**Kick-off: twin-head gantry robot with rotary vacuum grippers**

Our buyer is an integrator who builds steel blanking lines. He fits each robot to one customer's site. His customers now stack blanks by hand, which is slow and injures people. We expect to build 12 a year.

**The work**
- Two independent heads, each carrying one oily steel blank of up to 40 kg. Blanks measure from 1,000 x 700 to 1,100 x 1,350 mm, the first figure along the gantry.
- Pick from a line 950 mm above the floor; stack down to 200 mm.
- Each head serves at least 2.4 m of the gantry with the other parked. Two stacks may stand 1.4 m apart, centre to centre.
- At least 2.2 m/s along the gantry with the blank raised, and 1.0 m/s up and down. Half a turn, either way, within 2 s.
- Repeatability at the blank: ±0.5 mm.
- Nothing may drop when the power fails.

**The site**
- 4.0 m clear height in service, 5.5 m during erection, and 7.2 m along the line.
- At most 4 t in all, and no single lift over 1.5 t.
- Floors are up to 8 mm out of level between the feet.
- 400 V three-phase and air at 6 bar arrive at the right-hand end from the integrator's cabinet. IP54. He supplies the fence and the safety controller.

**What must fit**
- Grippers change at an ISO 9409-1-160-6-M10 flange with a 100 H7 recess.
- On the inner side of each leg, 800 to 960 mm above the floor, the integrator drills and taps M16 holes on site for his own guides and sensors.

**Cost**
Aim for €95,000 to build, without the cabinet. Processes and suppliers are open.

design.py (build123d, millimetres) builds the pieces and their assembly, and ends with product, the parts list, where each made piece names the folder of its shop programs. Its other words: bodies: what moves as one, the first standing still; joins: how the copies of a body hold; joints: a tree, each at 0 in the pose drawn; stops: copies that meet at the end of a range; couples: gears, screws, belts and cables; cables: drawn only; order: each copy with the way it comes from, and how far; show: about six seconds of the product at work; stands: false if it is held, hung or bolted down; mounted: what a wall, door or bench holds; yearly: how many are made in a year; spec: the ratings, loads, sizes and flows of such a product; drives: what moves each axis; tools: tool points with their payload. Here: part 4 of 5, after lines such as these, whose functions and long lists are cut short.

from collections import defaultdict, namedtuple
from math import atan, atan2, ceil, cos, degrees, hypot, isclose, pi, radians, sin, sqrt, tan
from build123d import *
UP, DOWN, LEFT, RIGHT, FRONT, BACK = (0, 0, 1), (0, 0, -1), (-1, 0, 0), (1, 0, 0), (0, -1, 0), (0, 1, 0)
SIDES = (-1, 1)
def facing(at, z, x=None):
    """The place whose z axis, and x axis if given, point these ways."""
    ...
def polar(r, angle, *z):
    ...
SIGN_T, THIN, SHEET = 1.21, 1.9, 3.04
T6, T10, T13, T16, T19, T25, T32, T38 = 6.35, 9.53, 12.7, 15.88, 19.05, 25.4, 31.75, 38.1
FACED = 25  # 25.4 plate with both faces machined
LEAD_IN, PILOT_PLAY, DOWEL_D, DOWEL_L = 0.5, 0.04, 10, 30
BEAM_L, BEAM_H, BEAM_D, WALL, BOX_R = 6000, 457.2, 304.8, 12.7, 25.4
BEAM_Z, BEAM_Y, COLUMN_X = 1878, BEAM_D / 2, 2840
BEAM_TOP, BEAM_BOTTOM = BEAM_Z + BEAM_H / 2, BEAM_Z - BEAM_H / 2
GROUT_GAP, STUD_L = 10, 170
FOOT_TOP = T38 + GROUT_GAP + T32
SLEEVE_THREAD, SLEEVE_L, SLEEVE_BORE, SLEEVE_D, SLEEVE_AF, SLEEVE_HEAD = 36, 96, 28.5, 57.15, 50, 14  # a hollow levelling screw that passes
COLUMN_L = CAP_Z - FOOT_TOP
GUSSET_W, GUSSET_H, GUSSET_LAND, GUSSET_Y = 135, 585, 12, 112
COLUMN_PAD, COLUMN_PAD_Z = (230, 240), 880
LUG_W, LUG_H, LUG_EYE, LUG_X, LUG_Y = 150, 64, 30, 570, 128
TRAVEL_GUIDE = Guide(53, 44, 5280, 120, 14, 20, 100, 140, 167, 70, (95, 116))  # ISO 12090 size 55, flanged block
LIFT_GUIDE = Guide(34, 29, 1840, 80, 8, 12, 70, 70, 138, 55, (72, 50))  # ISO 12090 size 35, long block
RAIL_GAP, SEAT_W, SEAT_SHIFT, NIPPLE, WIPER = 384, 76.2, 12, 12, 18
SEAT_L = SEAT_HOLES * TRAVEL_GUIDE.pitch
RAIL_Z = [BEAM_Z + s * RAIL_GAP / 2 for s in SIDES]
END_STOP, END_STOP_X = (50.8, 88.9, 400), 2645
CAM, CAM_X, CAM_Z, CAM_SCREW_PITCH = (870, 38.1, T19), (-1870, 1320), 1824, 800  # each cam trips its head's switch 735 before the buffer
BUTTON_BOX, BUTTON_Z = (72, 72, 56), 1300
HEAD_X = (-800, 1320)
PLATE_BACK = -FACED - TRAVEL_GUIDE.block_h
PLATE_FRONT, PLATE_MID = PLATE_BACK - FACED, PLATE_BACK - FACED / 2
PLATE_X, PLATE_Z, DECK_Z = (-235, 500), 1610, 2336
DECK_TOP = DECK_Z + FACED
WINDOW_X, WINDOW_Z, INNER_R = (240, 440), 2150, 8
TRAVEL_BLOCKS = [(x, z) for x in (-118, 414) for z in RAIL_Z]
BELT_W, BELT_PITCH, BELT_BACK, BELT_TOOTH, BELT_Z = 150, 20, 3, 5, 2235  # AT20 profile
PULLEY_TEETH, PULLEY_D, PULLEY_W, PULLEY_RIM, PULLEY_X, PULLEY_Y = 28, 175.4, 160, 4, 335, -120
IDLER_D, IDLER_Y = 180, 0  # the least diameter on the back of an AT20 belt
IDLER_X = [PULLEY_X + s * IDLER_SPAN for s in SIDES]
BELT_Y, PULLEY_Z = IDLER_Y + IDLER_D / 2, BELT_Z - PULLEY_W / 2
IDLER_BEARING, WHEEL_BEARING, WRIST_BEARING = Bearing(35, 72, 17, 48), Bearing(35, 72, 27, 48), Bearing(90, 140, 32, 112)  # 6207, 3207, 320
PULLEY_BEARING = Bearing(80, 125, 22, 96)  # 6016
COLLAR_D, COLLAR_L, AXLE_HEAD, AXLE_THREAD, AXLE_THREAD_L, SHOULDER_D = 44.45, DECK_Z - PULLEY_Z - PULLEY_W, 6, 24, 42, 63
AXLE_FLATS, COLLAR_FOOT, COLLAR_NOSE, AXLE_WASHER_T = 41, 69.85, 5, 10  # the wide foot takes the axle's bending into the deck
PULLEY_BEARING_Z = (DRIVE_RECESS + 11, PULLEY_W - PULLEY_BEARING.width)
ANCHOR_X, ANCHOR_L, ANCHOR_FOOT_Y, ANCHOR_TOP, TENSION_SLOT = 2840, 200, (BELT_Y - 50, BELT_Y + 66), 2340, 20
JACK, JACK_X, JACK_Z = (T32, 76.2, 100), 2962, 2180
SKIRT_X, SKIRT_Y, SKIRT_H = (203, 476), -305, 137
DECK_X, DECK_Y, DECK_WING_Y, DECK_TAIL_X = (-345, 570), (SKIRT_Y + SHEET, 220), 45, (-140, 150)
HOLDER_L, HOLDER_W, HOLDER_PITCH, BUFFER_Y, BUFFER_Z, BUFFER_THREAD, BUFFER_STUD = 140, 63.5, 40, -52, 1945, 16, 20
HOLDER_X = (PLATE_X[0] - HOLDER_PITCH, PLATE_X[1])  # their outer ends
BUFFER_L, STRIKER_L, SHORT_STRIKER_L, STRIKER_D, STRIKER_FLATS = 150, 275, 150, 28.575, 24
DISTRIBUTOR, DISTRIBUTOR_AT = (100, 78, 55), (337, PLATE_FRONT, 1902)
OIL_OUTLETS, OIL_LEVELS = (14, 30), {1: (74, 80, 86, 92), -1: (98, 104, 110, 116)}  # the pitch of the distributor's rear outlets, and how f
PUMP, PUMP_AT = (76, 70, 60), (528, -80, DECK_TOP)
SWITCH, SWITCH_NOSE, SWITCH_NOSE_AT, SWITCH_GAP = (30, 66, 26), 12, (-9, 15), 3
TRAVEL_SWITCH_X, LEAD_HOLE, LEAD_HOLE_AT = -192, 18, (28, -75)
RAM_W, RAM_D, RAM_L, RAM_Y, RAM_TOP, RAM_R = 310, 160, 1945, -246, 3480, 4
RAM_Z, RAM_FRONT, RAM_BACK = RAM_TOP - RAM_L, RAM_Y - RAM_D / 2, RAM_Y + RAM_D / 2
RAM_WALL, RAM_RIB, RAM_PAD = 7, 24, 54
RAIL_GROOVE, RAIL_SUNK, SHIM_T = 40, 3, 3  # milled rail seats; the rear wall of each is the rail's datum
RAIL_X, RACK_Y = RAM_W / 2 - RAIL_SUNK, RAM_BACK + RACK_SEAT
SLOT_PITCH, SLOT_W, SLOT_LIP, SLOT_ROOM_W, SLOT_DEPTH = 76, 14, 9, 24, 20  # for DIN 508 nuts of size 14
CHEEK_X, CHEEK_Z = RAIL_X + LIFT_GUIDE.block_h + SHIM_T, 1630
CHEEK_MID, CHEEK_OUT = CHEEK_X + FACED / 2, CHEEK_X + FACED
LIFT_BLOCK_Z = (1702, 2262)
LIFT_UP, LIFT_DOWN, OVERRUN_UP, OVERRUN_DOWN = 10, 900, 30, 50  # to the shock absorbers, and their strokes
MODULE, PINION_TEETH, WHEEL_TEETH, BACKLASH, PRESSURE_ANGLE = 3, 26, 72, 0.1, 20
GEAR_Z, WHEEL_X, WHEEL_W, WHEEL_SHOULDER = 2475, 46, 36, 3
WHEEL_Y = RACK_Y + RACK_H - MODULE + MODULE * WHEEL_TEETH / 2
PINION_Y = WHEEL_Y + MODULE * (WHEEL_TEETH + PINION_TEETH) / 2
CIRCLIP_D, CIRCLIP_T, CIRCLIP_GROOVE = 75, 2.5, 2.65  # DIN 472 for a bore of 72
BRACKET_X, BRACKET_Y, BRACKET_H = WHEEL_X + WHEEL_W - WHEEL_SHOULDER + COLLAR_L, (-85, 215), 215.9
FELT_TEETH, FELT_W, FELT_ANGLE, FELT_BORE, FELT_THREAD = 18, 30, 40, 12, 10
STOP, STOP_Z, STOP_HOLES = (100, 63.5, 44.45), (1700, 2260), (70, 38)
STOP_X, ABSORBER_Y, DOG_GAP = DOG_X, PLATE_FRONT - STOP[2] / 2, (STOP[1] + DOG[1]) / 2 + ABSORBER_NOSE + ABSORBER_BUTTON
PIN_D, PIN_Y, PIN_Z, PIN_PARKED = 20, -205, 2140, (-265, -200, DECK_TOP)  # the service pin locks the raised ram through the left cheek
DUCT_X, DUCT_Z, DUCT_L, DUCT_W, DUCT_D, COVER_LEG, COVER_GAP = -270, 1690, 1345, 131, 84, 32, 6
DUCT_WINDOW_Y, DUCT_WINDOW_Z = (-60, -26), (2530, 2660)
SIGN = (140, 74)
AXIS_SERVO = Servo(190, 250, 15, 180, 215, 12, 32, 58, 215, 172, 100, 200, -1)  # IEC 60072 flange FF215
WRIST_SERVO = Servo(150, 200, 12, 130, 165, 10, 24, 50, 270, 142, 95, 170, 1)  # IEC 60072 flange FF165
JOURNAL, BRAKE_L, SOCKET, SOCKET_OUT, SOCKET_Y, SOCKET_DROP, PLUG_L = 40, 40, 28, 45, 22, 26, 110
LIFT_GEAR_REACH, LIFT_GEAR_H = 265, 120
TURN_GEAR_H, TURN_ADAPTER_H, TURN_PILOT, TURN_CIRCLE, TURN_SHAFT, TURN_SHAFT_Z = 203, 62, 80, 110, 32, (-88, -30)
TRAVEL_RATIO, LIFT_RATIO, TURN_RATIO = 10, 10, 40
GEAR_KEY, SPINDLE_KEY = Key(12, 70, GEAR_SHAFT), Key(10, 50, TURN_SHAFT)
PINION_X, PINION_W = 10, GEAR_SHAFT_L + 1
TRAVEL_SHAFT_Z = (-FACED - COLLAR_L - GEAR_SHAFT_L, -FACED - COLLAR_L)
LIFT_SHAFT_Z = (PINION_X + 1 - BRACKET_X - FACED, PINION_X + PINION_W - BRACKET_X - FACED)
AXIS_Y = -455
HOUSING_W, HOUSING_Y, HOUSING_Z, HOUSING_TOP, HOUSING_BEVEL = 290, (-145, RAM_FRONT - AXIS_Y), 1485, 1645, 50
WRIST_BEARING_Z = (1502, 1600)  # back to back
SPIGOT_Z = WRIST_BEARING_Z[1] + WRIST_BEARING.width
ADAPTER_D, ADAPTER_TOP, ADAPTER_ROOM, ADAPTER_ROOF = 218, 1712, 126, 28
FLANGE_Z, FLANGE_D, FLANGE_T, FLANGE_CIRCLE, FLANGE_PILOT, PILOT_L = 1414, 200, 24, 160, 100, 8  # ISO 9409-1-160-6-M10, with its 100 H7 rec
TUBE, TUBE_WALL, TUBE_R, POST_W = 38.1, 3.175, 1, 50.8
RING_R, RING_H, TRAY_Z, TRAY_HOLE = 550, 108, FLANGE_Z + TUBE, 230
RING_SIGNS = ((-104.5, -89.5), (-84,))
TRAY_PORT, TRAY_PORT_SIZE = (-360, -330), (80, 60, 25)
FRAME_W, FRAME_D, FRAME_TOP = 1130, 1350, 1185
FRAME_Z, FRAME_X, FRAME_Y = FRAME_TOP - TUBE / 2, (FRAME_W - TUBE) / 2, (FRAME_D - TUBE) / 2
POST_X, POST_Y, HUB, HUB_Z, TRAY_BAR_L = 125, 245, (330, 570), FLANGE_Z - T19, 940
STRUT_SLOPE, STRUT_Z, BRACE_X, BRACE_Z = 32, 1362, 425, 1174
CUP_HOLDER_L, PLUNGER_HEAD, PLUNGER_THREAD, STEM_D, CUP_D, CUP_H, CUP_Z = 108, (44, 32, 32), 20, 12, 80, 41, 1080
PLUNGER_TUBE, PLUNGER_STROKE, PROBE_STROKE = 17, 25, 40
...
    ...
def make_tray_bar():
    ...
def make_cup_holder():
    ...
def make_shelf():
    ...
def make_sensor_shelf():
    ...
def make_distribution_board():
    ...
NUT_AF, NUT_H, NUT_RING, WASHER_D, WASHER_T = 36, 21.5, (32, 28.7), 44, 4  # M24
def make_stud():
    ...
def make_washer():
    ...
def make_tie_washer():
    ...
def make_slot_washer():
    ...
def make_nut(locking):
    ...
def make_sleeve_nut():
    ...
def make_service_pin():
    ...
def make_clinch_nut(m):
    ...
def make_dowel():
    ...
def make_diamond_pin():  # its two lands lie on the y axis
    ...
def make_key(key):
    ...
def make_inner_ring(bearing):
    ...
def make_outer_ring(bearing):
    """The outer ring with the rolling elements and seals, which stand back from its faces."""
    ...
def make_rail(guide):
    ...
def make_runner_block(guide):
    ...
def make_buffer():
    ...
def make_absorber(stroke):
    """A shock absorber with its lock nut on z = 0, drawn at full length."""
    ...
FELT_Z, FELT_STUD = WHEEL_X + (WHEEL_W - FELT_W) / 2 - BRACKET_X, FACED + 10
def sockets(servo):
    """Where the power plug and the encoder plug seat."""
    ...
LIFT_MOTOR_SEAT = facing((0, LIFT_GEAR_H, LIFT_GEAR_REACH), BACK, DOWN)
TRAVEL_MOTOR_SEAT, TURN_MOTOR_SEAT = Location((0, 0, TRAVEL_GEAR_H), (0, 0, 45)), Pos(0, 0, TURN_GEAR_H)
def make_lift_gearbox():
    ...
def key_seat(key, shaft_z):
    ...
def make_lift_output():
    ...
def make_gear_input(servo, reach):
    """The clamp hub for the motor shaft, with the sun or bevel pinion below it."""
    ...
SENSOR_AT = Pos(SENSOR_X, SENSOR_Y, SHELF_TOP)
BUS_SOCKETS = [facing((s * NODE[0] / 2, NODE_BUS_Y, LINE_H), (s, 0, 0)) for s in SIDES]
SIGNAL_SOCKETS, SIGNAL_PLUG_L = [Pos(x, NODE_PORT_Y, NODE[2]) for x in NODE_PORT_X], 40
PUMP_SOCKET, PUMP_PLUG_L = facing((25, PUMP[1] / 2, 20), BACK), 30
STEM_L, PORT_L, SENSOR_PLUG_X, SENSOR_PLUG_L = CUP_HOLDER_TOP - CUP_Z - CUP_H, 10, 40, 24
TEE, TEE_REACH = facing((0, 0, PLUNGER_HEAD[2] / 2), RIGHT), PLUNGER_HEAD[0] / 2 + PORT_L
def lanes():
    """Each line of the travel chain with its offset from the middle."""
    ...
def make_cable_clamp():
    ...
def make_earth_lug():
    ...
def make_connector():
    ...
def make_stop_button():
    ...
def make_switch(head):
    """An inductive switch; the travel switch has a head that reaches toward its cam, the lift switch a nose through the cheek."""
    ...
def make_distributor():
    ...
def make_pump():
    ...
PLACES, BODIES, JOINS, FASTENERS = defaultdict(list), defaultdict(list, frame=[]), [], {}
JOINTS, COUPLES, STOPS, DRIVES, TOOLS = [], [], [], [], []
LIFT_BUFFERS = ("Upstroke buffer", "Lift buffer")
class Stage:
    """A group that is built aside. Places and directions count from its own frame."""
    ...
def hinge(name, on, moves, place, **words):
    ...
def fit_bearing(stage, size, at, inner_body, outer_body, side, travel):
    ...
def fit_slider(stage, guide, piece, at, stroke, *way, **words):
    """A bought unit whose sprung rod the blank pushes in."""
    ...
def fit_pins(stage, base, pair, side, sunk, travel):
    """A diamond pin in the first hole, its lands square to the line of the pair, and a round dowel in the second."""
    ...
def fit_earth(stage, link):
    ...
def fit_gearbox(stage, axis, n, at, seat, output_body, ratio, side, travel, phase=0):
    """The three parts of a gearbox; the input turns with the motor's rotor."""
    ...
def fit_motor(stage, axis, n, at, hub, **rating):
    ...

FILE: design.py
def build_column(main, n, frame):
    site, weldment = Stage("site", "frame", frame), Stage(f"column {n}", "frame", frame)
    foot = weldment.put("Foot", AT["Foot"])
    column = weldment.put("Column", AT["Column"], UP, weld=[foot])  # all welds are MAG in steel and TIG in aluminium
    webs = [(angle, y) for angle in (0, 180) for y in (-GUSSET_Y, GUSSET_Y)] + [(90, 0), (270, 0)]
    weldment.put("Gusset", [Rot(0, 0, angle) * facing((BEAM_D / 2, y + T13 / 2, FOOT_TOP), FRONT, RIGHT) for angle, y in webs], UP, COLUMN_L, weld=[foot, column])
    weldment.put("Column pad", facing((-BEAM_D / 2, 0, COLUMN_PAD_Z), LEFT, FRONT), LEFT, weld=[column])
    weldment.put("Column cap", AT["Column cap"], UP, weld=[column])
    site.put("Sole plate", AT["Sole plate"], UP)
    for k, (x, y, _) in enumerate(STUDS.at, 4 * n - 3):
        jack = Stage(f"levelling screw {k}", "frame", frame * Pos(x, y, 0))
        jack.put("Anchor sleeve", Pos(0, 0, T38))
        jack.put("Sleeve nut", Pos(0, 0, FOOT_TOP), DOWN, 70)
        weldment.add(jack, UP, 60)
    site.add(weldment, UP, 200)  # the gantry is levelled on its sleeves, the anchors are drilled and set through them, and the gap is grouted
    site.put("Anchor stud", [Pos(x, y, STUD_L) for x, y, _ in STUDS.at], UP, STUD_L)  # resin anchors, drawn without their 210 in the floor
    for piece, z in (("Washer M24", SLEEVE_L), ("Nut M24", SLEEVE_L + WASHER_T)):
        site.put(piece, [Pos(x, y, T38 + z) for x, y, _ in STUDS.at], UP, 70)
    if n == 1:
        site.put("Stop button", facing((0, -BEAM_D / 2, BUTTON_Z), FRONT, RIGHT), FRONT, 200)
        site.screw(BUTTON_SCREWS)
    main.steps += site.steps


def build_beam(main):
    weldment, feed = Stage("beam", "frame"), Stage("feed duct", "frame")
    beam = weldment.put("Beam", AT["Beam"])
    for x in row(SEAT_L, TRAVEL_GUIDE.length // SEAT_L):
        weldment.put("Rail seat", [facing((x, 0, z), FRONT, way) for z, way in zip(RAIL_Z, (RIGHT, LEFT))], FRONT, weld=[beam])
    weldment.put("Beam pad", [at * AT["Beam pad"] for at in COLUMNS], DOWN, weld=[beam])
    for s in SIDES:
        weldment.put("Beam end", facing((s * BEAM_L / 2, BEAM_Y, BEAM_Z), (s, 0, 0), BACK), (s, 0, 0), weld=[beam])
    weldment.put("Lifting lug", [facing((s * LUG_X, LUG_Y, BEAM_TOP), FRONT, RIGHT) for s in SIDES], UP, weld=[beam])
    weldment.put("Trough bracket", [Pos(k * TROUGH_L + x, 0, 0) * AT["Trough bracket"] for k in range(3) for x in (0, TROUGH_SCREW_PITCH[0])], BACK, weld=[beam])
    knee = facing((FEED_KNEE, FEED_Y + FEED_W / 2, FEED_TOP), FRONT, RIGHT)
    rear = feed.put("Feed side", knee * Pos(0, 0, -SHEET))
    skins = [feed.put(piece, knee, FRONT, 200, weld=[rear]) for piece in ("Feed floor", "Feed roof")]
    front = feed.put("Feed side", knee * Pos(0, 0, FEED_W), FRONT, weld=skins)
    feed.put("Connector plate", AT["Connector plate"], RIGHT, weld=[rear, front, beam])
    weldment.add(feed, UP, 200)
    main.add(weldment, UP, 300)
    main.screw(*[moved(at, CAP_BOLTS) for at in COLUMNS])
    main.put("Travel rail", [facing((0, -FACED, z), FRONT, RIGHT) for z in RAIL_Z], FRONT, 200)
    main.put("Cam", [facing((x, 0, CAM_Z), FRONT, RIGHT) for x in CAM_X], FRONT, 200)
    troughs = [main.put("Trough", Pos(k * TROUGH_L, 0, 0) * AT["Trough"], UP, 500) for k in range(3)]
    main.clinch(troughs[1], SHEET, *TROUGH_CHAIN_SCREWS)
    main.put("Cable clamp", CABLE_CLAMP_AT, UP)
    main.put("Cable cover", AT["Cable cover"], UP)
    fit_earth(main, "frame")
    main.put("Connector", [facing((FEED_END + T6, FEED_Y, z), RIGHT, BACK) for z in CONNECTOR_Z], RIGHT)
    main.screw(TRAVEL_RAIL_SCREWS, CAM_SCREWS, TROUGH_SCREWS, CONNECTOR_SCREWS, CABLE_CLAMP_SCREWS, CABLE_COVER_SCREWS)


def build_deck(n, frame):
    """The deck with both gearboxes, the pulley, the idlers and the pinion."""
    carriage, pulley, pinion = f"carriage {n}", f"pulley {n}", f"pinion {n}"
    deck, lift = Stage(f"deck {n}", carriage, frame), Stage(f"lift gear {n}", carriage, frame)
    base = deck.put("Deck", AT["Deck"])
    deck.put("Dowel", [Pos(p) for p in shifted(BRACKET_DOWELS, DOWN, DOWEL_L / 2)], UP, press=[base])
    hinge(pulley, carriage, pulley, frame * TRAVEL_GEAR_AT)
    hinge(pinion, carriage, pinion, frame * LIFT_GEAR_AT)
    phase = 180 / PINION_TEETH
    shaft = LIFT_GEAR_AT * Rot(0, 0, phase)
    lift.put("Lift bracket", AT["Lift bracket"])
    lift_hub = fit_gearbox(lift, "lift", n, LIFT_GEAR_AT, LIFT_MOTOR_SEAT, pinion, LIFT_RATIO, RIGHT, 100, phase)
    lift.screw(moved(LIFT_GEAR_AT, GEAR_SCREWS))
    lift.put("Gear key", shaft * key_seat(GEAR_KEY, LIFT_SHAFT_Z), (0, *polar(1, phase)), 100, pinion)
    lift.put("Pinion", shaft * Pos(0, 0, LIFT_SHAFT_Z[1] - PINION_W), LEFT, 100, pinion)
    lift.put("End washer", shaft * Pos(PINION_SCREW.at[0]), LEFT, 60, pinion)
    lift.screw(moved(shaft, PINION_SCREW), body=pinion)
    deck.add(lift, UP, 300)
    deck.put("Lubricant pump", Pos(PUMP_AT), UP, 300)
    deck.put("Setting block", AT["Setting block"], BACK)
    deck.screw(BRACKET_SCREWS, PUMP_SCREWS, SETTER_SCREWS, MESH_SCREW)
    for k, x in enumerate(IDLER_X):
        body, at = f"idler {2 * n + k - 1}", Pos(x, IDLER_Y, PULLEY_Z)
        idler = Stage(f"{body} set", carriage, frame * at)
        roller = idler.put("Idler roller", Location(), body=body)
        lower = fit_bearing(idler, "Idler bearing", Location(), carriage, body, DOWN, 40)
        idler.put("Idler spacer", Pos(0, 0, IDLER_BEARING.width), UP, PULLEY_W)
        upper = fit_bearing(idler, "Idler bearing", Pos(0, 0, PULLEY_W - IDLER_BEARING.width), carriage, body, UP, 40)
        JOINS.extend([rings[1], roller, "press"] for rings in (lower, upper))
        idler.put("Idler axle", Location(), DOWN, 260)
        idler.put("Collar", Pos(0, 0, PULLEY_W), UP)
        deck.add(idler, DOWN, 260)
        hinge(body, carriage, body, frame * at)
        COUPLES.append({"follows": body, "drive": f"travel {n}", "between": [roller, "Belt-1"], "friction": True})
    COUPLES.append({"follows": pulley, "drive": f"travel {n}", "between": [f"Pulley-{n}", f"Belt loop-{n}"], "ratio": 360 / (PULLEY_TEETH * BELT_PITCH), "friction": True})
    for piece, z in (("Axle washer", 0), ("Axle nut", AXLE_WASHER_T)):
        deck.put(piece, [Pos(x, IDLER_Y, DECK_TOP + z) for x in IDLER_X], UP, 70)
    gearbox = Stage(f"travel gearbox {n} set", carriage, frame)
    travel_hub = fit_gearbox(gearbox, "travel", n, TRAVEL_GEAR_AT, TRAVEL_MOTOR_SEAT, pulley, TRAVEL_RATIO, UP, 200)
    gearbox.put("Gear key", TRAVEL_GEAR_AT * key_seat(GEAR_KEY, TRAVEL_SHAFT_Z), RIGHT, 250, pulley)
    journal = deck.put("Pulley journal", AT["Pulley journal"], DOWN, 200)
    deck.add(gearbox, UP, 200)
    deck.screw(JOURNAL_SCREWS)
    drive = Stage(f"{pulley} set", pulley, frame * AT["Pulley hub"])
    teeth = drive.put("Pulley", Location())
    lower = fit_bearing(drive, "Pulley bearing", Pos(0, 0, PULLEY_BEARING_Z[0]), carriage, pulley, DOWN, 60)
    drive.put("Pulley spacer", Pos(0, 0, PULLEY_BEARING_Z[0] + PULLEY_BEARING.width), UP, PULLEY_W, carriage)
    upper = fit_bearing(drive, "Pulley bearing", Pos(0, 0, PULLEY_BEARING_Z[1]), carriage, pulley, UP, 60)
    JOINS.extend([rings[1], teeth, "press"] for rings in (lower, upper))
    deck.add(drive, DOWN, 200)
    deck.put("Journal circlip", AT["Pulley journal"] * Pos(0, 0, JOURNAL_CLIP_Z - CIRCLIP_T), DOWN, 60, snap=[journal])
    deck.put("Pulley hub", AT["Pulley hub"], DOWN, 200, pulley)
    deck.screw(moved(AT["Pulley hub"], DRIVE_SCREWS), body=pulley)
    return deck, travel_hub, lift_hub

def build_carriage(n, frame):
    stage = Stage(f"carriage {n} set", f"carriage {n}", frame)
    base = stage.put("Carriage plate", AT["Carriage plate"])
    fit_pins(stage, base, DECK_DOWELS, UP, DOWEL_L / 2, 100)
    stage.put("Travel block", [facing((x, -FACED, z), FRONT, LEFT if x > 0 else RIGHT) for x, z in TRAVEL_BLOCKS], BACK)
    stage.screw(TRAVEL_BLOCK_SCREWS)
    for pair in (STOP_DOWELS[:2], STOP_DOWELS[2:]):
        fit_pins(stage, base, pair, FRONT, DOWEL_L / 2, 100)
    stage.put("Lift stop", [facing((STOP_X, PLATE_FRONT, z), FRONT, way) for z, way in zip(STOP_Z, (RIGHT, LEFT))], FRONT)
    stage.screw(STOP_SCREWS)
    for s, z, piece in zip(SIDES, STOP_Z, LIFT_BUFFERS):
        stage.put(piece, facing((STOP_X, ABSORBER_Y, z + s * STOP[1] / 2), (0, 0, s)), (0, 0, s), 150)
    stage.put("Cheek", [AT["Cheek"], Pos(-CHEEK_X - CHEEK_OUT, 0, 0) * AT["Cheek"]], FRONT)
    stage.put("Rib", AT["Rib"], FRONT, 200)
    stage.screw(CHEEK_SCREWS, RIB_SCREWS, RIB_SIDE_SCREW)
    stage.put("Buffer holder", [AT["Buffer holder"], facing((HOLDER_X[0] + HOLDER_L / 2, PLATE_BACK, BUFFER_Z), BACK, LEFT)], BACK)
    stage.put("Lift block", [facing((s * RAIL_X, RAM_Y, z), (s, 0, 0), way) for s in SIDES for z, way in zip(LIFT_BLOCK_Z, (UP, DOWN))], FRONT)
    stage.put("Block shim", [facing((s * (CHEEK_X - SHIM_T), RAM_Y, z), (s, 0, 0), UP) for s in SIDES for z in LIFT_BLOCK_Z], FRONT)
    stage.screw(HOLDER_SCREWS, *LIFT_BLOCK_SCREWS)
    stage.put("Travel buffer", facing((HOLDER_X[1], BUFFER_Y, BUFFER_Z), RIGHT), RIGHT)
    piece, way = (("Travel buffer", LEFT), ("Striker", RIGHT))[n - 1]
    stage.put(piece, facing((HOLDER_X[0], BUFFER_Y, BUFFER_Z), way), LEFT)
    stage.put("Lift switch", SWITCH_AT[0], RIGHT, 300)
    stage.put("Lubricant distributor", facing(DISTRIBUTOR_AT, FRONT, RIGHT), FRONT, 200)
    stage.put("Travel switch", SWITCH_AT[1], BACK)
    stage.screw(DISTRIBUTOR_SCREWS, *[moved(at, SWITCH_SCREWS) for at in SWITCH_AT])
    deck, travel_hub, lift_hub = build_deck(n, frame)
    stage.add(deck, UP, 220)
    stage.screw(DECK_SCREWS, DECK_CHEEK_SCREWS)
    stage.put("Idler tie", AT["Idler tie"], BACK, 200)
    stage.screw(TIE_SCREWS)
    stage.put("Washer M16", [Pos(p) for p in TIE_BOLTS.at], DOWN, 40)
    stage.screw(TIE_BOLTS)
    stage.put("Service pin", Pos(PIN_PARKED), UP, 150, rests=[f"Deck-{n}"])
    skirt = stage.put("Skirt", AT["Skirt"], FRONT, 200)
    stage.screw(*SKIRT_SCREWS)
    stage.put("Sign", facing((sum(SKIRT_X) / 2, SKIRT_Y, DECK_Z + SKIRT_H - SIGN[1] / 2 - 8), FRONT, RIGHT), FRONT, glue=[skirt])
    fit_motor(stage, "travel", n, TRAVEL_MOTOR_AT, travel_hub, rated=2100, peak=6400, speed=2500)  # 20 and 60 N m x 10 x 0.95 at a radius of 89.1
    fit_motor(stage, "lift", n, LIFT_MOTOR_AT, lift_hub, rated=4700, peak=12000, speed=1225)  # 20 N m x 10 x 0.92 at a radius of 39; the gearbox limits the peak
    return stage


def build_ram(head, n):
    carriage, wheel, frame = f"carriage {n}", f"lift wheel {n}", head.frame
    ram = Stage(f"ram {n} set", f"ram {n}", frame)
    ram.put("Ram", AT["Ram"])
    for s in (RACK_BAR_SCREWS, CHAIN_PLATE_SCREWS, DUCT_BRACKET_SCREWS, DOG_SCREWS, moved(WRIST, HOUSING_SCREWS)):
        seats = [facing(p, tuple(-Vector(s.way)), RIGHT) for p in shifted(s.at, s.way, s.grip + SLOT_LIP)]
        ram.put(f"Slot nut M{s.m}", seats, UP if s.at[0][2] > DECK_Z else DOWN, RAM_L)
    for s in SIDES:
        ram.put("Lift rail", facing((s * RAIL_X, RAM_Y, RAM_Z + LIFT_GUIDE.length / 2), (s, 0, 0), UP), (s, 0, 0))
    ram.put("Rack bar", AT["Rack bar"], BACK)
    pinned = Stage(f"rack {n}", ram.body, frame)
    rack = pinned.put("Rack", AT["Rack"])
    fit_pins(pinned, rack, RACK_DOWELS, FRONT, RACK_DOWEL_SUNK, 40)
    ram.add(pinned, BACK)
    ram.put("Flag", AT["Flag"], RIGHT)
    ram.put("Chain plate", AT["Chain plate"], FRONT)
    ram.put("Duct bracket", AT["Duct bracket"], FRONT)
    ram.screw(*LIFT_RAIL_SCREWS, RACK_BAR_SCREWS, RACK_SCREWS, FLAG_SCREWS, CHAIN_PLATE_SCREWS, DUCT_BRACKET_SCREWS)
    ram.put("Ram cap", AT["Ram cap"], UP)
    ram.put("Eye bolt", [Pos(p) for p in EYES.at], UP)
    head.add(ram, UP, RAM_L)
    dogs = []
    for k, p in enumerate(DOG_DOWELS):
        dog = Stage(f"dog {2 * n + k - 1}", ram.body, frame * facing(p, BACK, RIGHT))
        dogs.append(dog.put("Dog", Location()))
        dog.put("Dowel", Pos(0, 0, -RAM_WALL), DOWN, 40, press=dogs[-1:])
        head.add(dog, BACK, 100)
    head.screw(DOG_SCREWS)
    STOPS.extend({"joint": f"lift {n}", "at": at, "between": [dog, f"{piece}-{n}"]} for dog, piece, at in zip(dogs, LIFT_BUFFERS, (LIFT_UP, -LIFT_DOWN)))
    gear, seat = Stage(f"{wheel} set", carriage, frame * WHEEL_AT), Pos(0, 0, WHEEL_SEAT_Z)
    teeth = gear.put("Lift wheel", Location(), body=wheel)
    JOINS.append([fit_bearing(gear, "Wheel bearing", seat, carriage, wheel, DOWN, 50)[1], teeth, "press"])
    gear.put("Circlip", seat * Pos(0, 0, -CIRCLIP_T), DOWN, 20, wheel, snap=[teeth])
    gear.put("Wheel axle", seat, DOWN, 130)
    gear.put("Collar", seat * Pos(0, 0, WHEEL_BEARING.width), UP)
    head.add(gear, path=[[-150, 0, 0], [0, 0, 300], [0, 800, 0]])
    head.body = carriage
    for piece, x in (("Axle washer", 0), ("Axle nut", AXLE_WASHER_T)):
        head.step([head.place(piece, facing((BRACKET_X + FACED + x, WHEEL_Y, GEAR_Z), RIGHT))], path=[[AXLE_THREAD_L + 1 - x, 0, 0], [0, 0, RAM_TOP - DECK_Z]])
    hinge(wheel, carriage, wheel, frame * WHEEL_AT)
    COUPLES.append({"follows": wheel, "drive": f"lift {n}", "ratio": -360 / (pi * MODULE * WHEEL_TEETH), "between": [teeth, rack]})
    COUPLES.append({"follows": f"pinion {n}", "drive": wheel, "ratio": -WHEEL_TEETH / PINION_TEETH, "between": [f"Pinion-{n}", teeth]})
    oiler = f"felt pinion {n}"  # it oils the wheel, which carries the oil to rack and pinion
    felt, _ = head.step([head.place("Felt pinion", FELT_AT * Pos(0, 0, FELT_Z), oiler), head.place("Felt pinion axle", FELT_AT)], LEFT, 100)
    hinge(oiler, carriage, oiler, frame * FELT_AT)
    COUPLES.append({"follows": oiler, "drive": wheel, "ratio": -WHEEL_TEETH / FELT_TEETH, "between": [felt, teeth]})


def build_wrist(head, n):
    ram, gripper, frame = f"ram {n}", f"gripper {n}", head.frame * WRIST
    wrist, drum, gear = (Stage(f"{name} {n}", ram, frame) for name in ("wrist", "drum", "turn gear"))
    housing = wrist.put("Wrist housing", AT["Wrist housing"])
    fit_pins(wrist, housing, shifted(HOUSING_DOWELS, FRONT, AXIS_Y), BACK, DOWEL_SUNK, 40)
    lower = fit_bearing(wrist, "Wrist bearing", Pos(0, 0, WRIST_BEARING_Z[0]), gripper, ram, DOWN, 60)
    upper = fit_bearing(wrist, "Wrist bearing", facing((0, 0, SPIGOT_Z), DOWN), gripper, ram, UP, 60)
    JOINS.extend([rings[1], housing, "press"] for rings in (lower, upper))
    wrist.put("Shaft seal", Pos(0, 0, HOUSING_Z + 1), DOWN, 40, press=[housing])
    disc = drum.put("Drum disc", AT["Drum disc"])
    drum.clinch(drum.put("Drum", AT["Drum"], UP, weld=[disc]), SHEET + 0.05, DRUM_CHAIN_SCREWS)
    wrist.add(drum, DOWN, 100)
    wrist.screw(DISC_SCREWS)
    wrist.put("Spindle", AT["Spindle"], DOWN, 300, gripper, press=[lower[0], upper[0]])
    wrist.put("Sealing cap", Pos(0, 0, FLANGE_Z + PILOT_L + 1), DOWN, 30, gripper, press=[f"Spindle-{n}"])
    wrist.put("Lock nut", Pos(0, 0, SPIGOT_Z), UP, 100, gripper)
    gear.put("Adapter", AT["Adapter"])
    hub = fit_gearbox(gear, "turn", n, Pos(0, 0, ADAPTER_TOP), TURN_MOTOR_SEAT, gripper, TURN_RATIO, UP, 120)
    gear.screw(TURN_GEAR_SCREWS)
    gear.step([gear.place("Spindle key", Pos(0, 0, ADAPTER_TOP) * key_seat(SPINDLE_KEY, TURN_SHAFT_Z), gripper)], path=[[10, 0, 0], [0, 0, -80]])
    wrist.add(gear, UP, 100)
    wrist.screw(ADAPTER_SCREWS)
    fit_motor(wrist, "turn", n, TURN_MOTOR_AT, hub, rated=180, peak=300, speed=180)  # the gearbox's ratings; the motor gives 8 N m x 40 x 0.94, and its brake 6 N m x 40
    head.body = ram
    head.add(wrist, FRONT, 400)
    head.screw(moved(WRIST, HOUSING_SCREWS))


def build_gripper(head, n):
    body = f"gripper {n}"
    stage = Stage(f"{body} set", body, head.frame * WRIST)
    halves = [Rot(0, 0, 0), Rot(0, 0, 180)]
    ends = stage.put("Frame end", [h * Pos(-FRAME_X, -FRAME_Y, FRAME_Z) for h in halves])
    sides = stage.put("Frame side", [h * Location((FRAME_X, -FRAME_Y, FRAME_Z), (0, 0, 90)) for h in halves], UP, weld=ends)
    bars = stage.put("Cross bar", [h * Pos(TUBE / 2 - FRAME_X, -POST_Y, FRAME_Z) for h in halves], UP, weld=sides)
    ties = stage.put("Inner tie", [Location((s * POST_X, TUBE / 2 - POST_Y, FRAME_Z), (0, 0, 90)) for s in SIDES], UP, weld=bars)
    for (y, row_x), carrier in zip(CUP_ROWS, (ends[0], *bars, ends[1])):
        stage.put("Cup holder", [Pos(x, y, FRAME_TOP - TUBE) for x in row_x], UP, weld=[carrier])
    posts = []
    for half, end, cross in zip(halves, ends, bars):
        stage.put("Outer tie", [half * Location((s * POST_X, TUBE / 2 - FRAME_Y, FRAME_Z), (0, 0, 90)) for s in SIDES], UP, weld=[end, cross])
        for s, brace in zip(SIDES, ("Right brace", "Left brace")):
            post = stage.put("Post", half * facing((s * POST_X, -POST_Y, FRAME_TOP), BACK, UP), UP, weld=[cross])
            run, fall = polar(1, STRUT_SLOPE)
            stage.put("Strut", half * facing((s * (POST_X + POST_W / 2), -POST_Y, STRUT_Z), (0, -s, 0), (s * run, 0, -fall)), UP, 250, weld=[post, cross])
            along = Vector(s * BRACE_RUN.X, -BRACE_RUN.Y, BRACE_RUN.Z)
            stage.put(brace, half * facing((s * POST_X, -POST_Y - TUBE / 2, STRUT_Z), along.cross(Vector(UP).cross(along)), along), UP, 250, weld=[post, end])
            posts.append(post)
    stage.put("Shelf", AT["Shelf"], UP, weld=sides[:1])
    stage.put("Shelf", Location((-SHELF_X, SHELF_Y, SHELF_TOP), (0, 180, 0)), UP, weld=sides[1:])
    stage.put("Sensor shelf", AT["Sensor shelf"], UP, weld=ties)
    hub = stage.put("Hub plate", AT["Hub plate"], UP, weld=posts)
    arms = stage.put("Tray bar", [Pos(-TRAY_BAR_L / 2, s * POST_Y, FLANGE_Z + TUBE / 2) for s in SIDES], UP, weld=[hub])
    floor = stage.put("Tray floor", AT["Tray floor"], UP, weld=arms)
    walls = [stage.put("Tray wall", half * AT["Tray wall"], UP, 150, weld=[floor]) for half in halves]
    for half, wall in zip(halves, reversed(walls)):
        stage.clinch(stage.put("Seam strap", half * AT["Seam strap"], UP, 150, weld=[wall]), SHEET, moved(half, STRAP_SCREWS))
        stage.screw(moved(half, STRAP_SCREWS))
    stage.put("Centring ring", AT["Hub plate"], DOWN, 300, press=[hub])
    stage.put("Tray grommet", Pos(*TRAY_PORT, TRAY_Z + SHEET / 2), UP, 150, snap=[floor])
    for angle in RING_SIGNS[n - 1]:
        stage.put("Ring sign", Location((0, 0, TRAY_Z + RING_H - SIGN[1] - 6), (0, 0, angle)), FRONT, 200, glue=walls[1:])
    for x, y in CUPS:
        under_tray = [[0, -y / 2, 0], [SIDES[x > 0] * RING_R, 0, 0]] * (hypot(x, y) < RING_R)
        plunger, stem = fit_slider(stage, "Plunger", "Plunger stem", Pos(x, y, CUP_HOLDER_TOP), PLUNGER_STROKE, path=[[0, 0, STEM_L + PORT_L + 1], *under_tray])
        stage.put("Suction cup", Pos(x, y, CUP_Z), DOWN, 60, stem)
        if x == END_CUP_X[0]:
            stage.put("Blanking plug", Pos(x - TEE_REACH, y, CUP_HOLDER_TOP) * TEE, LEFT, press=[plunger])
    stage.put("Valve terminal", Pos(SHELF_X, BOX_Y, SHELF_TOP), RIGHT)
    fit_slider(stage, "Sheet sensor", "Sheet probe", SENSOR_AT, PROBE_STROKE, path=[[0, 0, SHELF_TOP - PROBE_Z + 1], [FRAME_W, 0, 0]])  # in from the side, under the hub plate
    box = Stage(f"distribution box {n}", body, stage.frame * IO_BOX_AT)
    box.put("Distribution box", Location())
    box.put("Distribution board", Pos(0, 0, BOARD_LIFT), UP)
    box.screw(BOARD_SCREWS)
    box.put("Distribution box lid", Pos(0, 0, IO_BOX[2]), UP)
    box.screw(LID_SCREWS)
    stage.add(box, LEFT, 120)
    stage.screw(*SHELF_SCREWS, SENSOR_SCREWS)
    chain = WRIST * Pos(0, 0, TURN_CHAIN_Z)
    head.step([head.place("Turn chain run", chain), head.place("Turn chain bend", chain, body)], DOWN, 200)
    head.screw(moved(WRIST, DRUM_CHAIN_SCREWS))
    head.put("Dowel", WRIST * Pos(FLANGE_DOWEL[0]) * Pos(0, 0, -FLANGE_DOWEL_OUT), DOWN, 40, body, press=[f"Spindle-{n}"])
    head.add(stage, DOWN, 200)
    head.screw(moved(WRIST, FLANGE_SCREWS), moved(WRIST, WALL_CHAIN_SCREWS), body=body)
    TOOLS.append({"on": hub, "at": [HEAD_X[n - 1], AXIS_Y, CUP_Z], "payload_kg": 40})


def build_cable_ways(head, n):
    carriage, ram, travel_at, hand = f"carriage {n}", f"ram {n}", TRAVEL_CHAIN_AT[n - 1], ("Left", "Right")[n - 1]
    head.body = carriage
    head.put("Tow arm", AT["Tow arm"], BACK, 500)
    fit_earth(head, "carriage")
    fit_earth(head, "lift chain")
    head.put("Tow clamp", TOW_CLAMP_AT, UP, 200)
    head.put("Fieldbus module", NODE_AT, UP, 200)
    mast = Stage(f"mast {n}", carriage, head.frame * AT["Chain mast"])
    upright = mast.put("Chain mast", Location())
    mast.put("Mast rib", [Pos(T6, T6, z) for z in (0, MAST_W - T6)], RIGHT, MAST_FOOT, weld=[upright])
    head.add(mast, UP, 1200)
    head.screw(TOW_SCREWS, moved(TOW_CLAMP_AT, TOW_CLAMP_SCREWS), moved(NODE_AT, NODE_SCREWS), MAST_SCREWS)
    for s, seat in zip(SIDES, BUS_SOCKETS):
        head.put("Bus plug", NODE_AT * seat, (s, 0, 0), 30)
    head.put("Signal plug", [NODE_AT * seat for seat in SIGNAL_SOCKETS], UP, 30)
    head.step([head.place("Travel chain run", travel_at, "frame"), head.place(f"{hand} travel chain bend", travel_at)], in_place="threaded")
    head.step([head.place("Lift chain run", LIFT_CHAIN_AT), head.place("Lift chain bend", LIFT_CHAIN_AT, ram)], in_place="threaded")
    for at, chain, bodies in ((travel_at, TRAVEL_CHAINS[n - 1], ("frame", carriage)), (LIFT_CHAIN_AT, LIFT_CHAIN, (carriage, ram))):
        for fixed, body in zip((True, False), bodies):
            head.screw(moved(at, chain_screws(chain, fixed)), body=body)
    head.body = ram
    duct = Stage(f"duct {n}", ram, head.frame)
    duct.clinch(duct.put("Duct", AT["Duct"]), THIN, *COVER_SCREWS)
    duct.put("Duct grommet", AT["Duct"] * WINDOWS["Duct"][0], RIGHT, 20, snap=[f"Duct-{n}"])
    head.add(duct, LEFT, 200)
    head.screw(DUCT_SCREWS)
    fit_earth(head, "ram")
    cover = head.put("Duct cover", AT["Duct cover"], FRONT)
    head.screw(*COVER_SCREWS)
    head.put("Sign", facing((DUCT_X, AT["Duct cover"].position.Y, DUCT_WINDOW_Z[1] + SIGN[0] / 2 - 12), FRONT, UP), FRONT, glue=[cover])


def build_belt(main):
    main.put("End stop", [AT["End stop"], Pos(2 * END_STOP_X + END_STOP[0], 0, 0) * AT["End stop"]], FRONT)
    main.put("Jack block", [AT["Jack block"], Pos(2 * JACK_X + JACK[0], 0, 0) * AT["Jack block"]], UP, 400)
    main.screw(END_STOP_SCREWS, JACK_BLOCK_SCREWS)
    main.put("Striker", facing((-END_STOP_X, BUFFER_Y, BUFFER_Z), LEFT), RIGHT)  # it stops the lowered gripper 75 short of the left column's gusset
    main.put("Short striker", facing((END_STOP_X, BUFFER_Y, BUFFER_Z), RIGHT), LEFT)  # and this one 176 short of the right column's
    for k in range(2):
        anchor = Stage(f"belt anchor {k + 1}", "frame", Pos(2 * ANCHOR_X * k, 0, 0))
        foot = anchor.put("Anchor foot", AT["Anchor foot"])
        anchor.put("Anchor upright", AT["Anchor upright"], UP, weld=[foot])
        main.add(anchor, FRONT, 400)
    main.put("Slot washer", [facing(p, DOWN) for p in ANCHOR_SCREWS.at], UP, 40)
    main.screw(ANCHOR_SCREWS, *JACK_SCREWS)
    loops = [main.place("Belt loop", Pos(x + PULLEY_X, PULLEY_Y, BELT_Z), f"carriage {n}") for n, x in enumerate(HEAD_X, 1)]
    main.step([main.place("Belt", Pos(0, BELT_Y, BELT_Z)), *loops], in_place="threaded")
    main.put("Belt clamp", [Pos(s * ANCHOR_X, BELT_Y + BELT_BACK, BELT_Z) for s in SIDES], UP, 350)
    main.screw(CLAMP_SCREWS)


def build_robot():
    main = Stage("robot", "frame")
    reach_left, reach_right = STRIKER_L - HOLDER_X[0], HOLDER_X[1] + BUFFER_L
    far_left, far_right = reach_left + BUFFER_L - END_STOP_X - HEAD_X[0], END_STOP_X - SHORT_STRIKER_L - reach_right - HEAD_X[1]
    between = HEAD_X[1] - HEAD_X[0] - reach_left - reach_right
    ranges = ([far_left, far_right + between], [far_left - between, far_right])
    for n, at in enumerate(COLUMNS, 1):
        build_column(main, n, at)
    build_beam(main)
    for n, x, travel, parked in zip((1, 2), HEAD_X, ranges, (far_right, far_left)):
        JOINTS.append({"name": f"travel {n}", "type": "slide", "on": "frame", "moves": f"carriage {n}", "at": [x, -FACED, BEAM_Z], "axis": RIGHT, "range": travel, "after": {f"travel {3 - n}": parked}})
        JOINTS.append({"name": f"lift {n}", "type": "slide", "on": f"carriage {n}", "moves": f"ram {n}", "at": [x, RAM_Y, BEAM_Z], "axis": UP, "range": [-LIFT_DOWN, LIFT_UP]})
        hinge(f"turn {n}", f"ram {n}", f"gripper {n}", Pos(x, AXIS_Y, FLANGE_Z), range=[-180, 180])
    for carriage in reversed([build_carriage(n, Pos(x, 0, 0)) for n, x in enumerate(HEAD_X, 1)]):
        main.add(carriage, LEFT, BEAM_L)
    STOPS.extend([{"joint": "travel 1", "at": ranges[0][0], "between": ["Travel buffer-2", "Striker-2"]}, {"joint": "travel 1", "at": ranges[0][1], "between": ["Travel buffer-1", "Striker-1"]},
                  {"joint": "travel 2", "at": ranges[1][0], "between": ["Striker-1", "Travel buffer-1"]}, {"joint": "travel 2", "at": ranges[1][1], "between": ["Travel buffer-3", "Short striker-1"]}])
    build_belt(main)
    for n, x in enumerate(HEAD_X, 1):
        head = Stage(f"head {n}", f"ram {n}", Pos(x, 0, 0))
        for build in (build_ram, build_cable_ways, build_wrist, build_gripper):
            build(head, n)
        main.steps += head.steps
    return main.steps


ORDER = build_robot()

# ---------------------------------------------------------------- cables and hoses
CABLES, LINE_Z = [], TOW_TOP + LINE_H
CROSSING_Y, RISER_Y = {POWER: 227, AIR: 243, FEEDBACK: 258}, {POWER: 272, FEEDBACK: 290}  # where the lines turn toward the lift chain, or up to a motor

def run(body, frame, line, *corners):
    """Points and directions along straight runs whose corners are rounded to 3.3 diameters at least."""
    corners = [(frame * Pos(tuple(c))).position for c in corners]
    ways = [(b - a).normalized() for a, b in zip(corners, corners[1:])]
    points = [(corners[0], ways[0])]
    for corner, before, after in zip(corners[1:], ways, ways[1:]):
        back = max(3.3 * line[0] * tan(radians(before.get_angle(after) / 2)), 2 * line[0])
        points += [(corner - before * back, before), (corner + after * back, after)]
    return [[body, list(p), list(way)] for p, way in points + [(corners[-1], ways[-1])]]


def curl(body, frame, radius, start, end, z=0):
    """Points and directions along an arc about the frame's z axis."""
    count = ceil(abs(end - start) / 45)
    places = [frame * Rot(0, 0, start + (end - start) * k / count) * Pos(radius, 0, z) for k in range(count + 1)]
    return [[body, list(p.position), list((p * Pos(BACK if end > start else FRONT)).position - p.position)] for p in places]


def cable(line, *stretches):
    CABLES.append({"d": line[0], "finish": line[1], "through": [point for stretch in stretches for point in stretch]})


def plug_ends(at, servo):
    return [tuple((at * seat * Pos(0, 0, PLUG_L)).position) for seat in sockets(servo)]


def into_lug(link):
    return [(EARTH_AT[link] * Pos(LUG_BARREL) * Pos(0, y, 0)).position for y in (16, 0)]


def supply(n, head, name, turn_y, *onward):
    """One uncut line: from a connector down the feed duct, along the beam top, through the travel chain and the tow clamp to turn_y, and on over the carriage."""
    line, lane, side, bend = TRAVEL_LINES[name], lanes()[name], SIDES[n - 1], head * TRAVEL_CHAIN_AT[n - 1]
    top, lying, low = CONNECTOR_Z[n - 1], BEAM_TOP + CABLE_TIERS[n - 1], TRAVEL_BEND_Z - TRAVEL_CHAIN.radius
    knee, mouth = FEED_KNEE + (FEED_TOP - top) * FEED_KNEE_SHIFT, bend.position.X - side * TRAVEL_CHAIN.fixed * TRAVEL_CHAIN.pitch
    y, trough = FEED_Y + lane, TROUGH_Y - side * lane
    across = (mouth + 800 + lane / 3, mouth + 500 + lane / 3) if n == 1 else (mouth - 400 + lane,) * 2
    return (run("frame", Location(), line, (FEED_END + T6, y, top), (knee, y, top), (knee - (top - lying) / FEED_RISE, y, lying), (across[0], y, lying), (across[1], trough, lying),
                (mouth - side * 260, trough, lying), (mouth - side * 90, trough, low), (mouth, trough, low))
            + curl(f"carriage {n}", bend, TRAVEL_CHAIN.radius, -90, 90, lane)
            + run(f"carriage {n}", head, line, (TOW_X + side * TOW_REACH, trough, LINE_Z), (TOW_X + lane, trough, LINE_Z), (TOW_X + lane, turn_y, LINE_Z), *onward))


def bus_plug_end(k):
    return (NODE_AT * BUS_SOCKETS[k] * Pos(0, 0, PLUG_L)).position


def lay_travel_lines(n, head):
    """The lines that end on the carriage: at its two motors, the fieldbus module and the earth lug."""
    for k, (kind, line) in enumerate((("power", POWER), ("feedback", FEEDBACK))):
        x, y, (px, py, pz) = TOW_X + lanes()[f"travel {kind}"], RISER_Y[line], plug_ends(TRAVEL_MOTOR_AT, AXIS_SERVO)[k]
        level = pz - 90 + 30 * k
        cable(line, supply(n, head, f"travel {kind}", y, (x, y, level), (px, PINION_Y, level), (px, py, level), (px, py, pz)))
        x, (px, py, pz) = TOW_X + lanes()[f"lift {kind}"], plug_ends(LIFT_MOTOR_AT, AXIS_SERVO)[k]
        cable(line, supply(n, head, f"lift {kind}", y, (x, y, LINE_Z + 80), (px, y, pz - 90), (px, py, pz - 30), (px, py, pz)))
    cable(BUS, supply(n, head, "bus", bus_plug_end(1).Y, bus_plug_end(1)))
    lug = into_lug("carriage")
    cable(EARTH, supply(n, head, "earth", CROSSING_Y[AIR], (lug[0].X, CROSSING_Y[AIR], LINE_Z), *lug))


def lay_carriage_lines(n, head):
    """Lubricant from the pump to the distributor and on to the felt pinion; the module's leads to the pump and both switches."""
    body = f"carriage {n}"
    edge, top = DECK_X[1] + 15, DISTRIBUTOR_AT[2] + DISTRIBUTOR[1] / 2

    def hanging(y):
        return [(edge - 5, y, DECK_Z - 20), (PLATE_X[1] + 15, y, WINDOW_Z - 20), (PLATE_X[1], y, top + 65), (PLATE_X[1] - 70, y, top + 32)]

    for s in SIDES:
        x, y, z, front = PUMP_AT[0], PUMP_AT[1] + 7 * s, DECK_TOP + 2 * PUMP[2] - 20, PLATE_FRONT - 28 + 7 * s
        cable(OIL, run(body, head, OIL, (x + PUMP[1] / 2 - 3, y, z), (edge + 10, y, z), (edge + 10, front, z - 60), *hanging(front),
                       (DISTRIBUTOR_AT[0] + 20 * s, front, top + 32), (DISTRIBUTOR_AT[0] + 20 * s, front, top)))
    rear, beside, lying = DECK_WING_Y + 5, DECK_X[1] + 5, DECK_TOP + 20
    front, felt = PLATE_FRONT - 10, (FELT_AT * Pos(0, 0, FELT_STUD)).position
    cable(OIL_BRANCH, run(body, head, OIL_BRANCH, felt, (felt.X + 55, felt.Y, felt.Z), (felt.X + 55, rear - 18, felt.Z), (felt.X + 55, rear - 18, lying + 16), (beside, rear - 18, lying + 16),
                          (beside, front, lying + 16), *hanging(front), (DISTRIBUTOR_AT[0], front, top + 32), (DISTRIBUTOR_AT[0], front, top)))
    lift, travel = (SWITCH_AT[0] * Pos(0, SWITCH[1] / 2 + 30, SWITCH[2] / 2)).position, (SWITCH_AT[1] * Pos(-30, 0, SWITCH[2] / 2)).position
    pump, plugs = (Pos(PUMP_AT) * PUMP_SOCKET * Pos(0, 0, PUMP_PLUG_L)).position, [(NODE_AT * seat * Pos(0, 0, SIGNAL_PLUG_L)).position for seat in SIGNAL_SOCKETS]
    tails = ([(beside, rear, lying), (beside, PLATE_FRONT - 45, lying), *hanging(PLATE_FRONT - 45), (DISTRIBUTOR_AT[0], lift.Y + 70, top + 32), (lift.X + 35, lift.Y, lift.Z + 105),
              (lift.X, lift.Y, lift.Z + 105), lift], [(pump.X, rear - 8, lying), pump])
    for k, ((x, y, z), tail) in enumerate(zip(plugs, tails)):
        high, down = z + 50 - 10 * k, TOW_X + 95 - 10 * k
        cable(SIGNAL, run(body, head, SIGNAL, (x, y, z), (x, y, high), (down, y, high), (down, y, lying), (down, tail[0][1], lying), *tail))
    (x, y, z), (hx, hy), behind = plugs[2], LEAD_HOLE_AT, travel.Z + 35
    cable(SIGNAL, run(body, head, SIGNAL, (x, y, z), (x, y, z + 25), (hx, TOW_KNEE_Y, z + 25), (hx, TOW_KNEE_Y, lying), (hx, hy, lying), (hx, hy, behind), (travel.X, travel.Y, behind), travel))


def lay_oil_branches(n, head):
    """From the distributor through the plate to the four travel blocks, and back through it to the four lift blocks."""
    y = PLATE_BACK + NIPPLE
    for (s, k), (x, _, z) in OIL_PORTS.items():
        level = DISTRIBUTOR_AT[2] + s * OIL_LEVELS[s][k]
        if (s, k) in OIL_WAYS:
            end = OIL_WAYS[s, k][0]
            tail = [(end, y, level), (end, RAM_Y, level), (end, RAM_Y, LIFT_BLOCK_Z[s > 0] - s * (LIFT_GUIDE.block_l / 2 + NIPPLE))]
        else:
            side, rail = SIDES[k - 2], RAIL_Z[s > 0]
            end = TRAVEL_BLOCKS[side + 1][0] - side * (TRAVEL_GUIDE.block_l / 2 + NIPPLE)
            tail = [(end - side * 30, y, level), (end - side * 30, y, rail), (end, y, rail)]
        cable(OIL_BRANCH, run(f"carriage {n}", head, OIL_BRANCH, (x, PLATE_FRONT, z), (x, y, z), (x, y, level), *tail))


def to_lift_chain(n, head, line, x):
    """A line's way as far as the fixed end of the lift chain, which it enters at x. The air hose steps over its neighbours."""
    rear, z = LIFT_BEND_Y + LIFT_CHAIN.radius, LINE_Z + 24 * (line == AIR)
    rise = [(x, rear, z), (x, rear, LIFT_BEND_Z - LIFT_CHAIN.fixed * LIFT_CHAIN.pitch)]
    if line == BUS:
        return run(f"carriage {n}", head, line, bus_plug_end(0), (x, bus_plug_end(0).Y, z), *rise)
    if line == EARTH:
        out, lug = into_lug("lift chain")
        return run(f"carriage {n}", head, line, lug, out, (out.X - 60, out.Y, z), (x, out.Y, z), *rise)
    name, y = {AIR: "air", POWER: "turn power", FEEDBACK: "turn feedback"}[line], CROSSING_Y[line]
    return supply(n, head, name, y, *[(0, y, LINE_Z), (TOW_STEM_X[0], y, z)] * (line == AIR), (x, y, z), *rise)


def lay_lift_lines(n, head):
    """Over the lift chain and down the duct, to the wrist motor and through the turn chain to the gripper."""
    ram, gripper, wrist, front = f"ram {n}", f"gripper {n}", head * WRIST, LIFT_BEND_Y - LIFT_CHAIN.radius
    (inner, outer), (start, bend, end) = TURN_CHAIN_R, TURN_CHAIN_ANGLES
    for k, (line, lane) in enumerate(zip(LIFT_LINES, row(LIFT_LANE, len(LIFT_LINES)))):
        x = DUCT_X + lane
        over = [to_lift_chain(n, head, line, x), curl(ram, head * LIFT_CHAIN_AT, LIFT_CHAIN.radius, -90, 90, lane)]
        clamp = (x, front, DUCT_Z + DUCT_L)
        if line == EARTH:
            cable(line, *over, run(ram, head, line, (x, front, clamp[2] + 30), clamp, *into_lug("ram")))
            continue
        if line in (POWER, FEEDBACK):
            tx, ty, tz = plug_ends(WRIST * TURN_MOTOR_AT, WRIST_SERVO)[line == FEEDBACK]
            out = DUCT_X + DUCT_W / 2 + 32
            cable(line, *over, run(ram, head, line, clamp, (x, front, DUCT_WINDOW_Z[1]), (out, front, DUCT_WINDOW_Z[1] - 1.6 * (out - x)), (tx, ty, tz + 100), (tx, ty, tz)))
            continue
        z, entry = TURN_CHAIN_Z + 16 * k - 8, Vector(polar(inner, start))
        lead, down = entry + Vector(polar(145 - 25 * k, start + 90)), (TRAY_PORT[0] + 15 - 30 * k, TRAY_PORT[1])
        if line == AIR:
            under = TRAY_Z - 22
            tail = [(*down, under - 50), (down[0] + 150, BOX_Y + 45, under), (SHELF_X, BOX_Y + 45, under), (SHELF_X, BOX_Y + 45, SHELF_TOP + VALVES[2])]
        else:
            swing, level = -SHELF_X - IO_BOX[0] / 2 - 55, SHELF_TOP + GLAND_Z
            tail = [(*down, HUB_Z), (swing, BOX_Y, STRUT_Z - 20), (swing, BOX_Y, level), (-SHELF_X - BOARD[0] / 2 + 4, BOX_Y, level)]
        cable(line, *over, run(ram, wrist, line, (x, front - AXIS_Y, clamp[2]), (x, front - AXIS_Y, DUCT_Z - 30), (lead.X, lead.Y, z + 80), (lead.X, lead.Y, z), (entry.X, entry.Y, z))[:-1],
              curl(ram, wrist, inner, start, bend, z), curl(gripper, wrist * Pos(polar((inner + outer) / 2, bend)), (outer - inner) / 2, bend + 180, bend + 360, z)[1:-1],
              curl(gripper, wrist, outer, bend, end, z), run(gripper, wrist, line, polar(outer, end + 5, z), (*down, z), *tail)[1:])


def lay_gripper_lines(n, wrist):
    body, level, terminal = f"gripper {n}", SHELF_TOP + GLAND_Z, -SHELF_X + BOARD[0] / 2 - 4
    cable(VALVE_LEAD, run(body, wrist, VALVE_LEAD, (terminal, BOX_Y + TERMINAL_Y[2], level), (SHELF_X - VALVES[0] / 2, BOX_Y + TERMINAL_Y[2], level)))
    for s, y in zip(reversed(SIDES), TERMINAL_Y):  # over the braces, then in between the posts
        x, y, high = SENSOR_X + s * SENSOR_PLUG_X, BOX_Y + y, STRUT_Z
        cable(SENSOR_LEAD, run(body, wrist, SENSOR_LEAD, (terminal, y, level), (END_CUP_X[1], y, level), (END_CUP_X[1], y, high), (x, y, high), (x, SENSOR_Y, high),
                               (x, SENSOR_Y, SHELF_TOP + SENSOR[2] + SENSOR_PLUG_L)))
    z, last = CUP_HOLDER_TOP + PLUNGER_HEAD[2] / 2, END_CUP_X[-1] + TEE_REACH
    for k, (y, row_x) in enumerate(CUP_ROWS):
        for a, b in zip(row_x, row_x[1:]):
            sag = [(a + 50, y, z), (a + 100, y, z - 35), (b - 100, y, z - 35), (b - 50, y, z)] * (b - a > 240)
            cable(VACUUM, run(body, wrist, VACUUM, (a + TEE_REACH, y, z), *sag, (b - TEE_REACH, y, z)))
        x, face = last + 28, BOX_Y + SIDES[k > 0] * VALVES[1] / 2
        feed = [(x, face, z)] if k < 2 else [(x, face, z + 12 * k), (x, y - 140, z + 12 * k), (x, y - 60, z)]
        cable(VACUUM, run(body, wrist, VACUUM, *feed, (x, y, z), (last, y, z)))


def lay_frame_lines():
    """The frame's earth lead and the stop button's cable, both from the lower connector."""
    lug = into_lug("frame")[1]
    cable(EARTH, run("frame", Location(), EARTH, (lug.X, lug.Y, CONNECTOR_Z[0] - CONNECTOR[1] / 2), lug))
    x, y, outside = COLUMN_X + BUTTON_BOX[0] / 2, -BUTTON_BOX[2] / 2, BEAM_L / 2 + 18
    cable(VALVE_LEAD, run("frame", Location(), VALVE_LEAD, (x, y, BUTTON_Z), (outside, y, BUTTON_Z), (outside, FEED_Y, BEAM_BOTTOM - 100), (outside, FEED_Y, BEAM_TOP + 60),
                          (FEED_END + T6 + CONNECTOR[2] / 2, FEED_Y, BEAM_TOP + 160), (FEED_END + T6 + CONNECTOR[2] / 2, FEED_Y, CONNECTOR_Z[0] - CONNECTOR[1] / 2)))


for number, head_x in enumerate(HEAD_X, 1):
    for lay in (lay_travel_lines, lay_carriage_lines, lay_oil_branches, lay_lift_lines):
        lay(number, Pos(head_x, 0, 0))
    lay_gripper_lines(number, Pos(head_x, AXIS_Y, 0))
lay_frame_lines()


def copies(piece, shape):
    return [place * shape for place in PLACES[piece]]


if __name__ == "__main__":
    assembly = Compound(children=[
        *copies("Foot", make_foot()),  # Foot
        *copies("Column", make_column()),  # Column
        *copies("Gusset", make_gusset()),  # Gusset
        *copies("Column pad", make_column_pad()),  # Column pad
        *copies("Column cap", make_column_cap()),  # Column cap
        *copies("Sole plate", make_sole_plate()),  # Sole plate
        *copies("Anchor sleeve", make_anchor_sleeve()),  # Anchor sleeve
        *copies("Beam", make_beam()),  # Beam
        *copies("Rail seat", make_rail_seat()),  # Rail seat
        *copies("Beam pad", make_beam_pad()),  # Beam pad
        *copies("Beam end", make_beam_end()),  # Beam end
        *copies("Lifting lug", make_lifting_lug()),  # Lifting lug
        *copies("Trough bracket", make_trough_bracket()),  # Trough bracket
        *copies("Feed side", make_feed_side()),  # Feed side
        *copies("Feed floor", make_feed_floor()),  # Feed floor
        *copies("Feed roof", make_feed_roof()),  # Feed roof
        *copies("Connector plate", make_connector_plate()),  # Connector plate
        *copies("Cam", make_cam()),  # Cam
        *copies("Trough", make_trough()),  # Trough
        *copies("Cable cover", make_cable_cover()),  # Cable cover
        *copies("Carriage plate", make_carriage_plate()),  # Carriage plate
        *copies("Lift stop", make_lift_stop()),  # Lift stop
        *copies("Cheek", make_cheek()),  # Cheek
        *copies("Rib", make_rib()),  # Rib
        *copies("Buffer holder", make_buffer_holder()),  # Buffer holder
        *copies("Striker", make_striker()),  # Striker
        *copies("Short striker", make_short_striker()),  # Short striker
        *copies("Deck", make_deck()),  # Deck
        *copies("Lift bracket", make_lift_bracket()),  # Lift bracket
        *copies("Pinion", make_pinion()),  # Pinion
        *copies("End washer", make_end_washer()),  # End washer
        *copies("Idler roller", make_idler_roller()),  # Idler roller
        *copies("Idler spacer", make_idler_spacer()),  # Idler spacer
        *copies("Pulley spacer", make_pulley_spacer()),  # Pulley spacer
        *copies("Idler axle", make_idler_axle()),  # Idler axle
        *copies("Idler tie", make_idler_tie()),  # Idler tie
        *copies("Collar", make_collar()),  # Collar
        *copies("Axle washer", make_axle_washer()),  # Axle washer
        *copies("Skirt", make_skirt()),  # Skirt
        *copies("Sign", make_sign()),  # Sign
        *copies("End stop", make_end_stop()),  # End stop
        *copies("Jack block", make_jack_block()),  # Jack block
        *copies("Anchor foot", make_anchor_foot()),  # Anchor foot
        *copies("Anchor upright", make_anchor_upright()),  # Anchor upright
        *copies("Ram", make_ram()),  # Ram
        *copies("Rack bar", make_rack_bar()),  # Rack bar
        *copies("Rack", make_rack()),  # Rack
        *copies("Flag", make_flag()),  # Flag
        *copies("Chain plate", make_chain_plate()),  # Chain plate
        *copies("Duct bracket", make_duct_bracket()),  # Duct bracket
        *copies("Ram cap", make_ram_cap()),  # Ram cap
        *copies("Dog", make_dog()),  # Dog
        *copies("Lift wheel", make_lift_wheel()),  # Lift wheel
        *copies("Wheel axle", make_wheel_axle()),  # Wheel axle
        *copies("Tow arm", make_tow_arm()),  # Tow arm
        *copies("Chain mast", make_chain_mast()),  # Chain mast
        *copies("Mast rib", make_mast_rib()),  # Mast rib
        *copies("Duct", make_duct()),  # Duct
        *copies("Duct cover", make_duct_cover()),  # Duct cover
        *copies("Wrist housing", make_wrist_housing()),  # Wrist housing
        *copies("Drum disc", make_drum_disc()),  # Drum disc
        *copies("Drum", make_drum()),  # Drum
        *copies("Centring ring", make_centring_ring()),  # Centring ring
        *copies("Pulley journal", make_pulley_journal()),  # Pulley journal
        *copies("Pulley hub", make_pulley_hub()),  # Pulley hub
        *copies("Setting block", make_setting_block()),  # Setting block
        *copies("Block shim", make_block_shim()),  # Block shim
        *copies("Spindle", make_spindle()),  # Spindle
        *copies("Adapter", make_adapter()),  # Adapter
        *copies("Frame end", make_frame_end()),  # Frame end
        *copies("Frame side", make_frame_side()),  # Frame side
        *copies("Cross bar", make_cross_bar()),  # Cross bar
        *copies("Inner tie", make_inner_tie()),  # Inner tie
        *copies("Cup holder", make_cup_holder()),  # Cup holder
        *copies("Outer tie", make_outer_tie()),  # Outer tie
        *copies("Post", make_post()),  # Post
        *copies("Strut", make_strut()),  # Strut
        *copies("Right brace", make_right_brace()),  # Right brace
        *copies("Left brace", make_left_brace()),  # Left brace
        *copies("Shelf", make_shelf()),  # Shelf
        *copies("Sensor shelf", make_sensor_shelf()),  # Sensor shelf
        *copies("Hub plate", make_hub_plate()),  # Hub plate
        *copies("Tray bar", make_tray_bar()),  # Tray bar
        *copies("Tray floor", make_tray_floor()),  # Tray floor
        *copies("Tray wall", make_tray_wall()),  # Tray wall
        *copies("Seam strap", make_seam_strap()),  # Seam strap
        *copies("Ring sign", make_ring_sign()),  # Ring sign
        *copies("Distribution board", make_distribution_board()),  # Distribution board
        *copies("Anchor stud", make_stud()),  # Anchor stud
        *copies("Washer M24", make_washer()),  # Washer M24
        *copies("Washer M16", make_tie_washer()),  # Washer M16
        *copies("Slot washer", make_slot_washer()),  # Slot washer
        *copies("Nut M24", make_nut(locking=False)),  # Nut M24
        *copies("Sleeve nut", make_sleeve_nut()),  # Sleeve nut
        *copies("Stop button", make_stop_button()),  # Stop button
        *copies("Travel rail", make_rail(TRAVEL_GUIDE)),  # Travel rail
        *copies("Clinch nut M6", make_clinch_nut(6)),  # Clinch nut M6
        *copies("Cable clamp", make_cable_clamp()),  # Cable clamp
        *copies("Earth lug", make_earth_lug()),  # Earth lug
        *copies("Connector", make_connector()),  # Connector
        *copies("Dowel", make_dowel()),  # Dowel
        *copies("Diamond pin", make_diamond_pin()),  # Diamond pin
        *copies("Travel block", make_runner_block(TRAVEL_GUIDE)),  # Travel block
        *copies("Lift buffer", make_absorber(OVERRUN_DOWN)),  # Lift buffer
        *copies("Upstroke buffer", make_absorber(OVERRUN_UP)),  # Upstroke buffer
        *copies("Service pin", make_service_pin()),  # Service pin
        *copies("Lift block", make_runner_block(LIFT_GUIDE)),  # Lift block
        *copies("Travel buffer", make_buffer()),  # Travel buffer
        *copies("Lift switch", make_switch(0)),  # Lift switch
        *copies("Lubricant distributor", make_distributor()),  # Lubricant distributor
        *copies("Travel switch", make_switch(-PLATE_BACK - CAM[2] - 2 * SWITCH_GAP)),  # Travel switch
        *copies("Lift gearbox", make_lift_gearbox()),  # Lift gearbox
        *copies("Lift gearbox output", make_lift_output()),  # Lift gearbox output
        *copies("Lift gearbox input", make_gear_input(AXIS_SERVO, LIFT_GEAR_H - 15)),  # Lift gearbox input
        *copies("Gear key", make_key(GEAR_KEY)),  # Gear key
        *copies("Lubricant pump", make_pump()),  # Lubricant pump
        *copies("Idler bearing inner ring", make_inner_ring(IDLER_BEARING)),  # Idler bearing inner ring
        *copies("Idler bearing outer ring", make_outer_ring(IDLER_BEARING)),  # Idler bearing outer ring
        *copies("Axle nut", make_nut(locking=True)),  # Axle nut
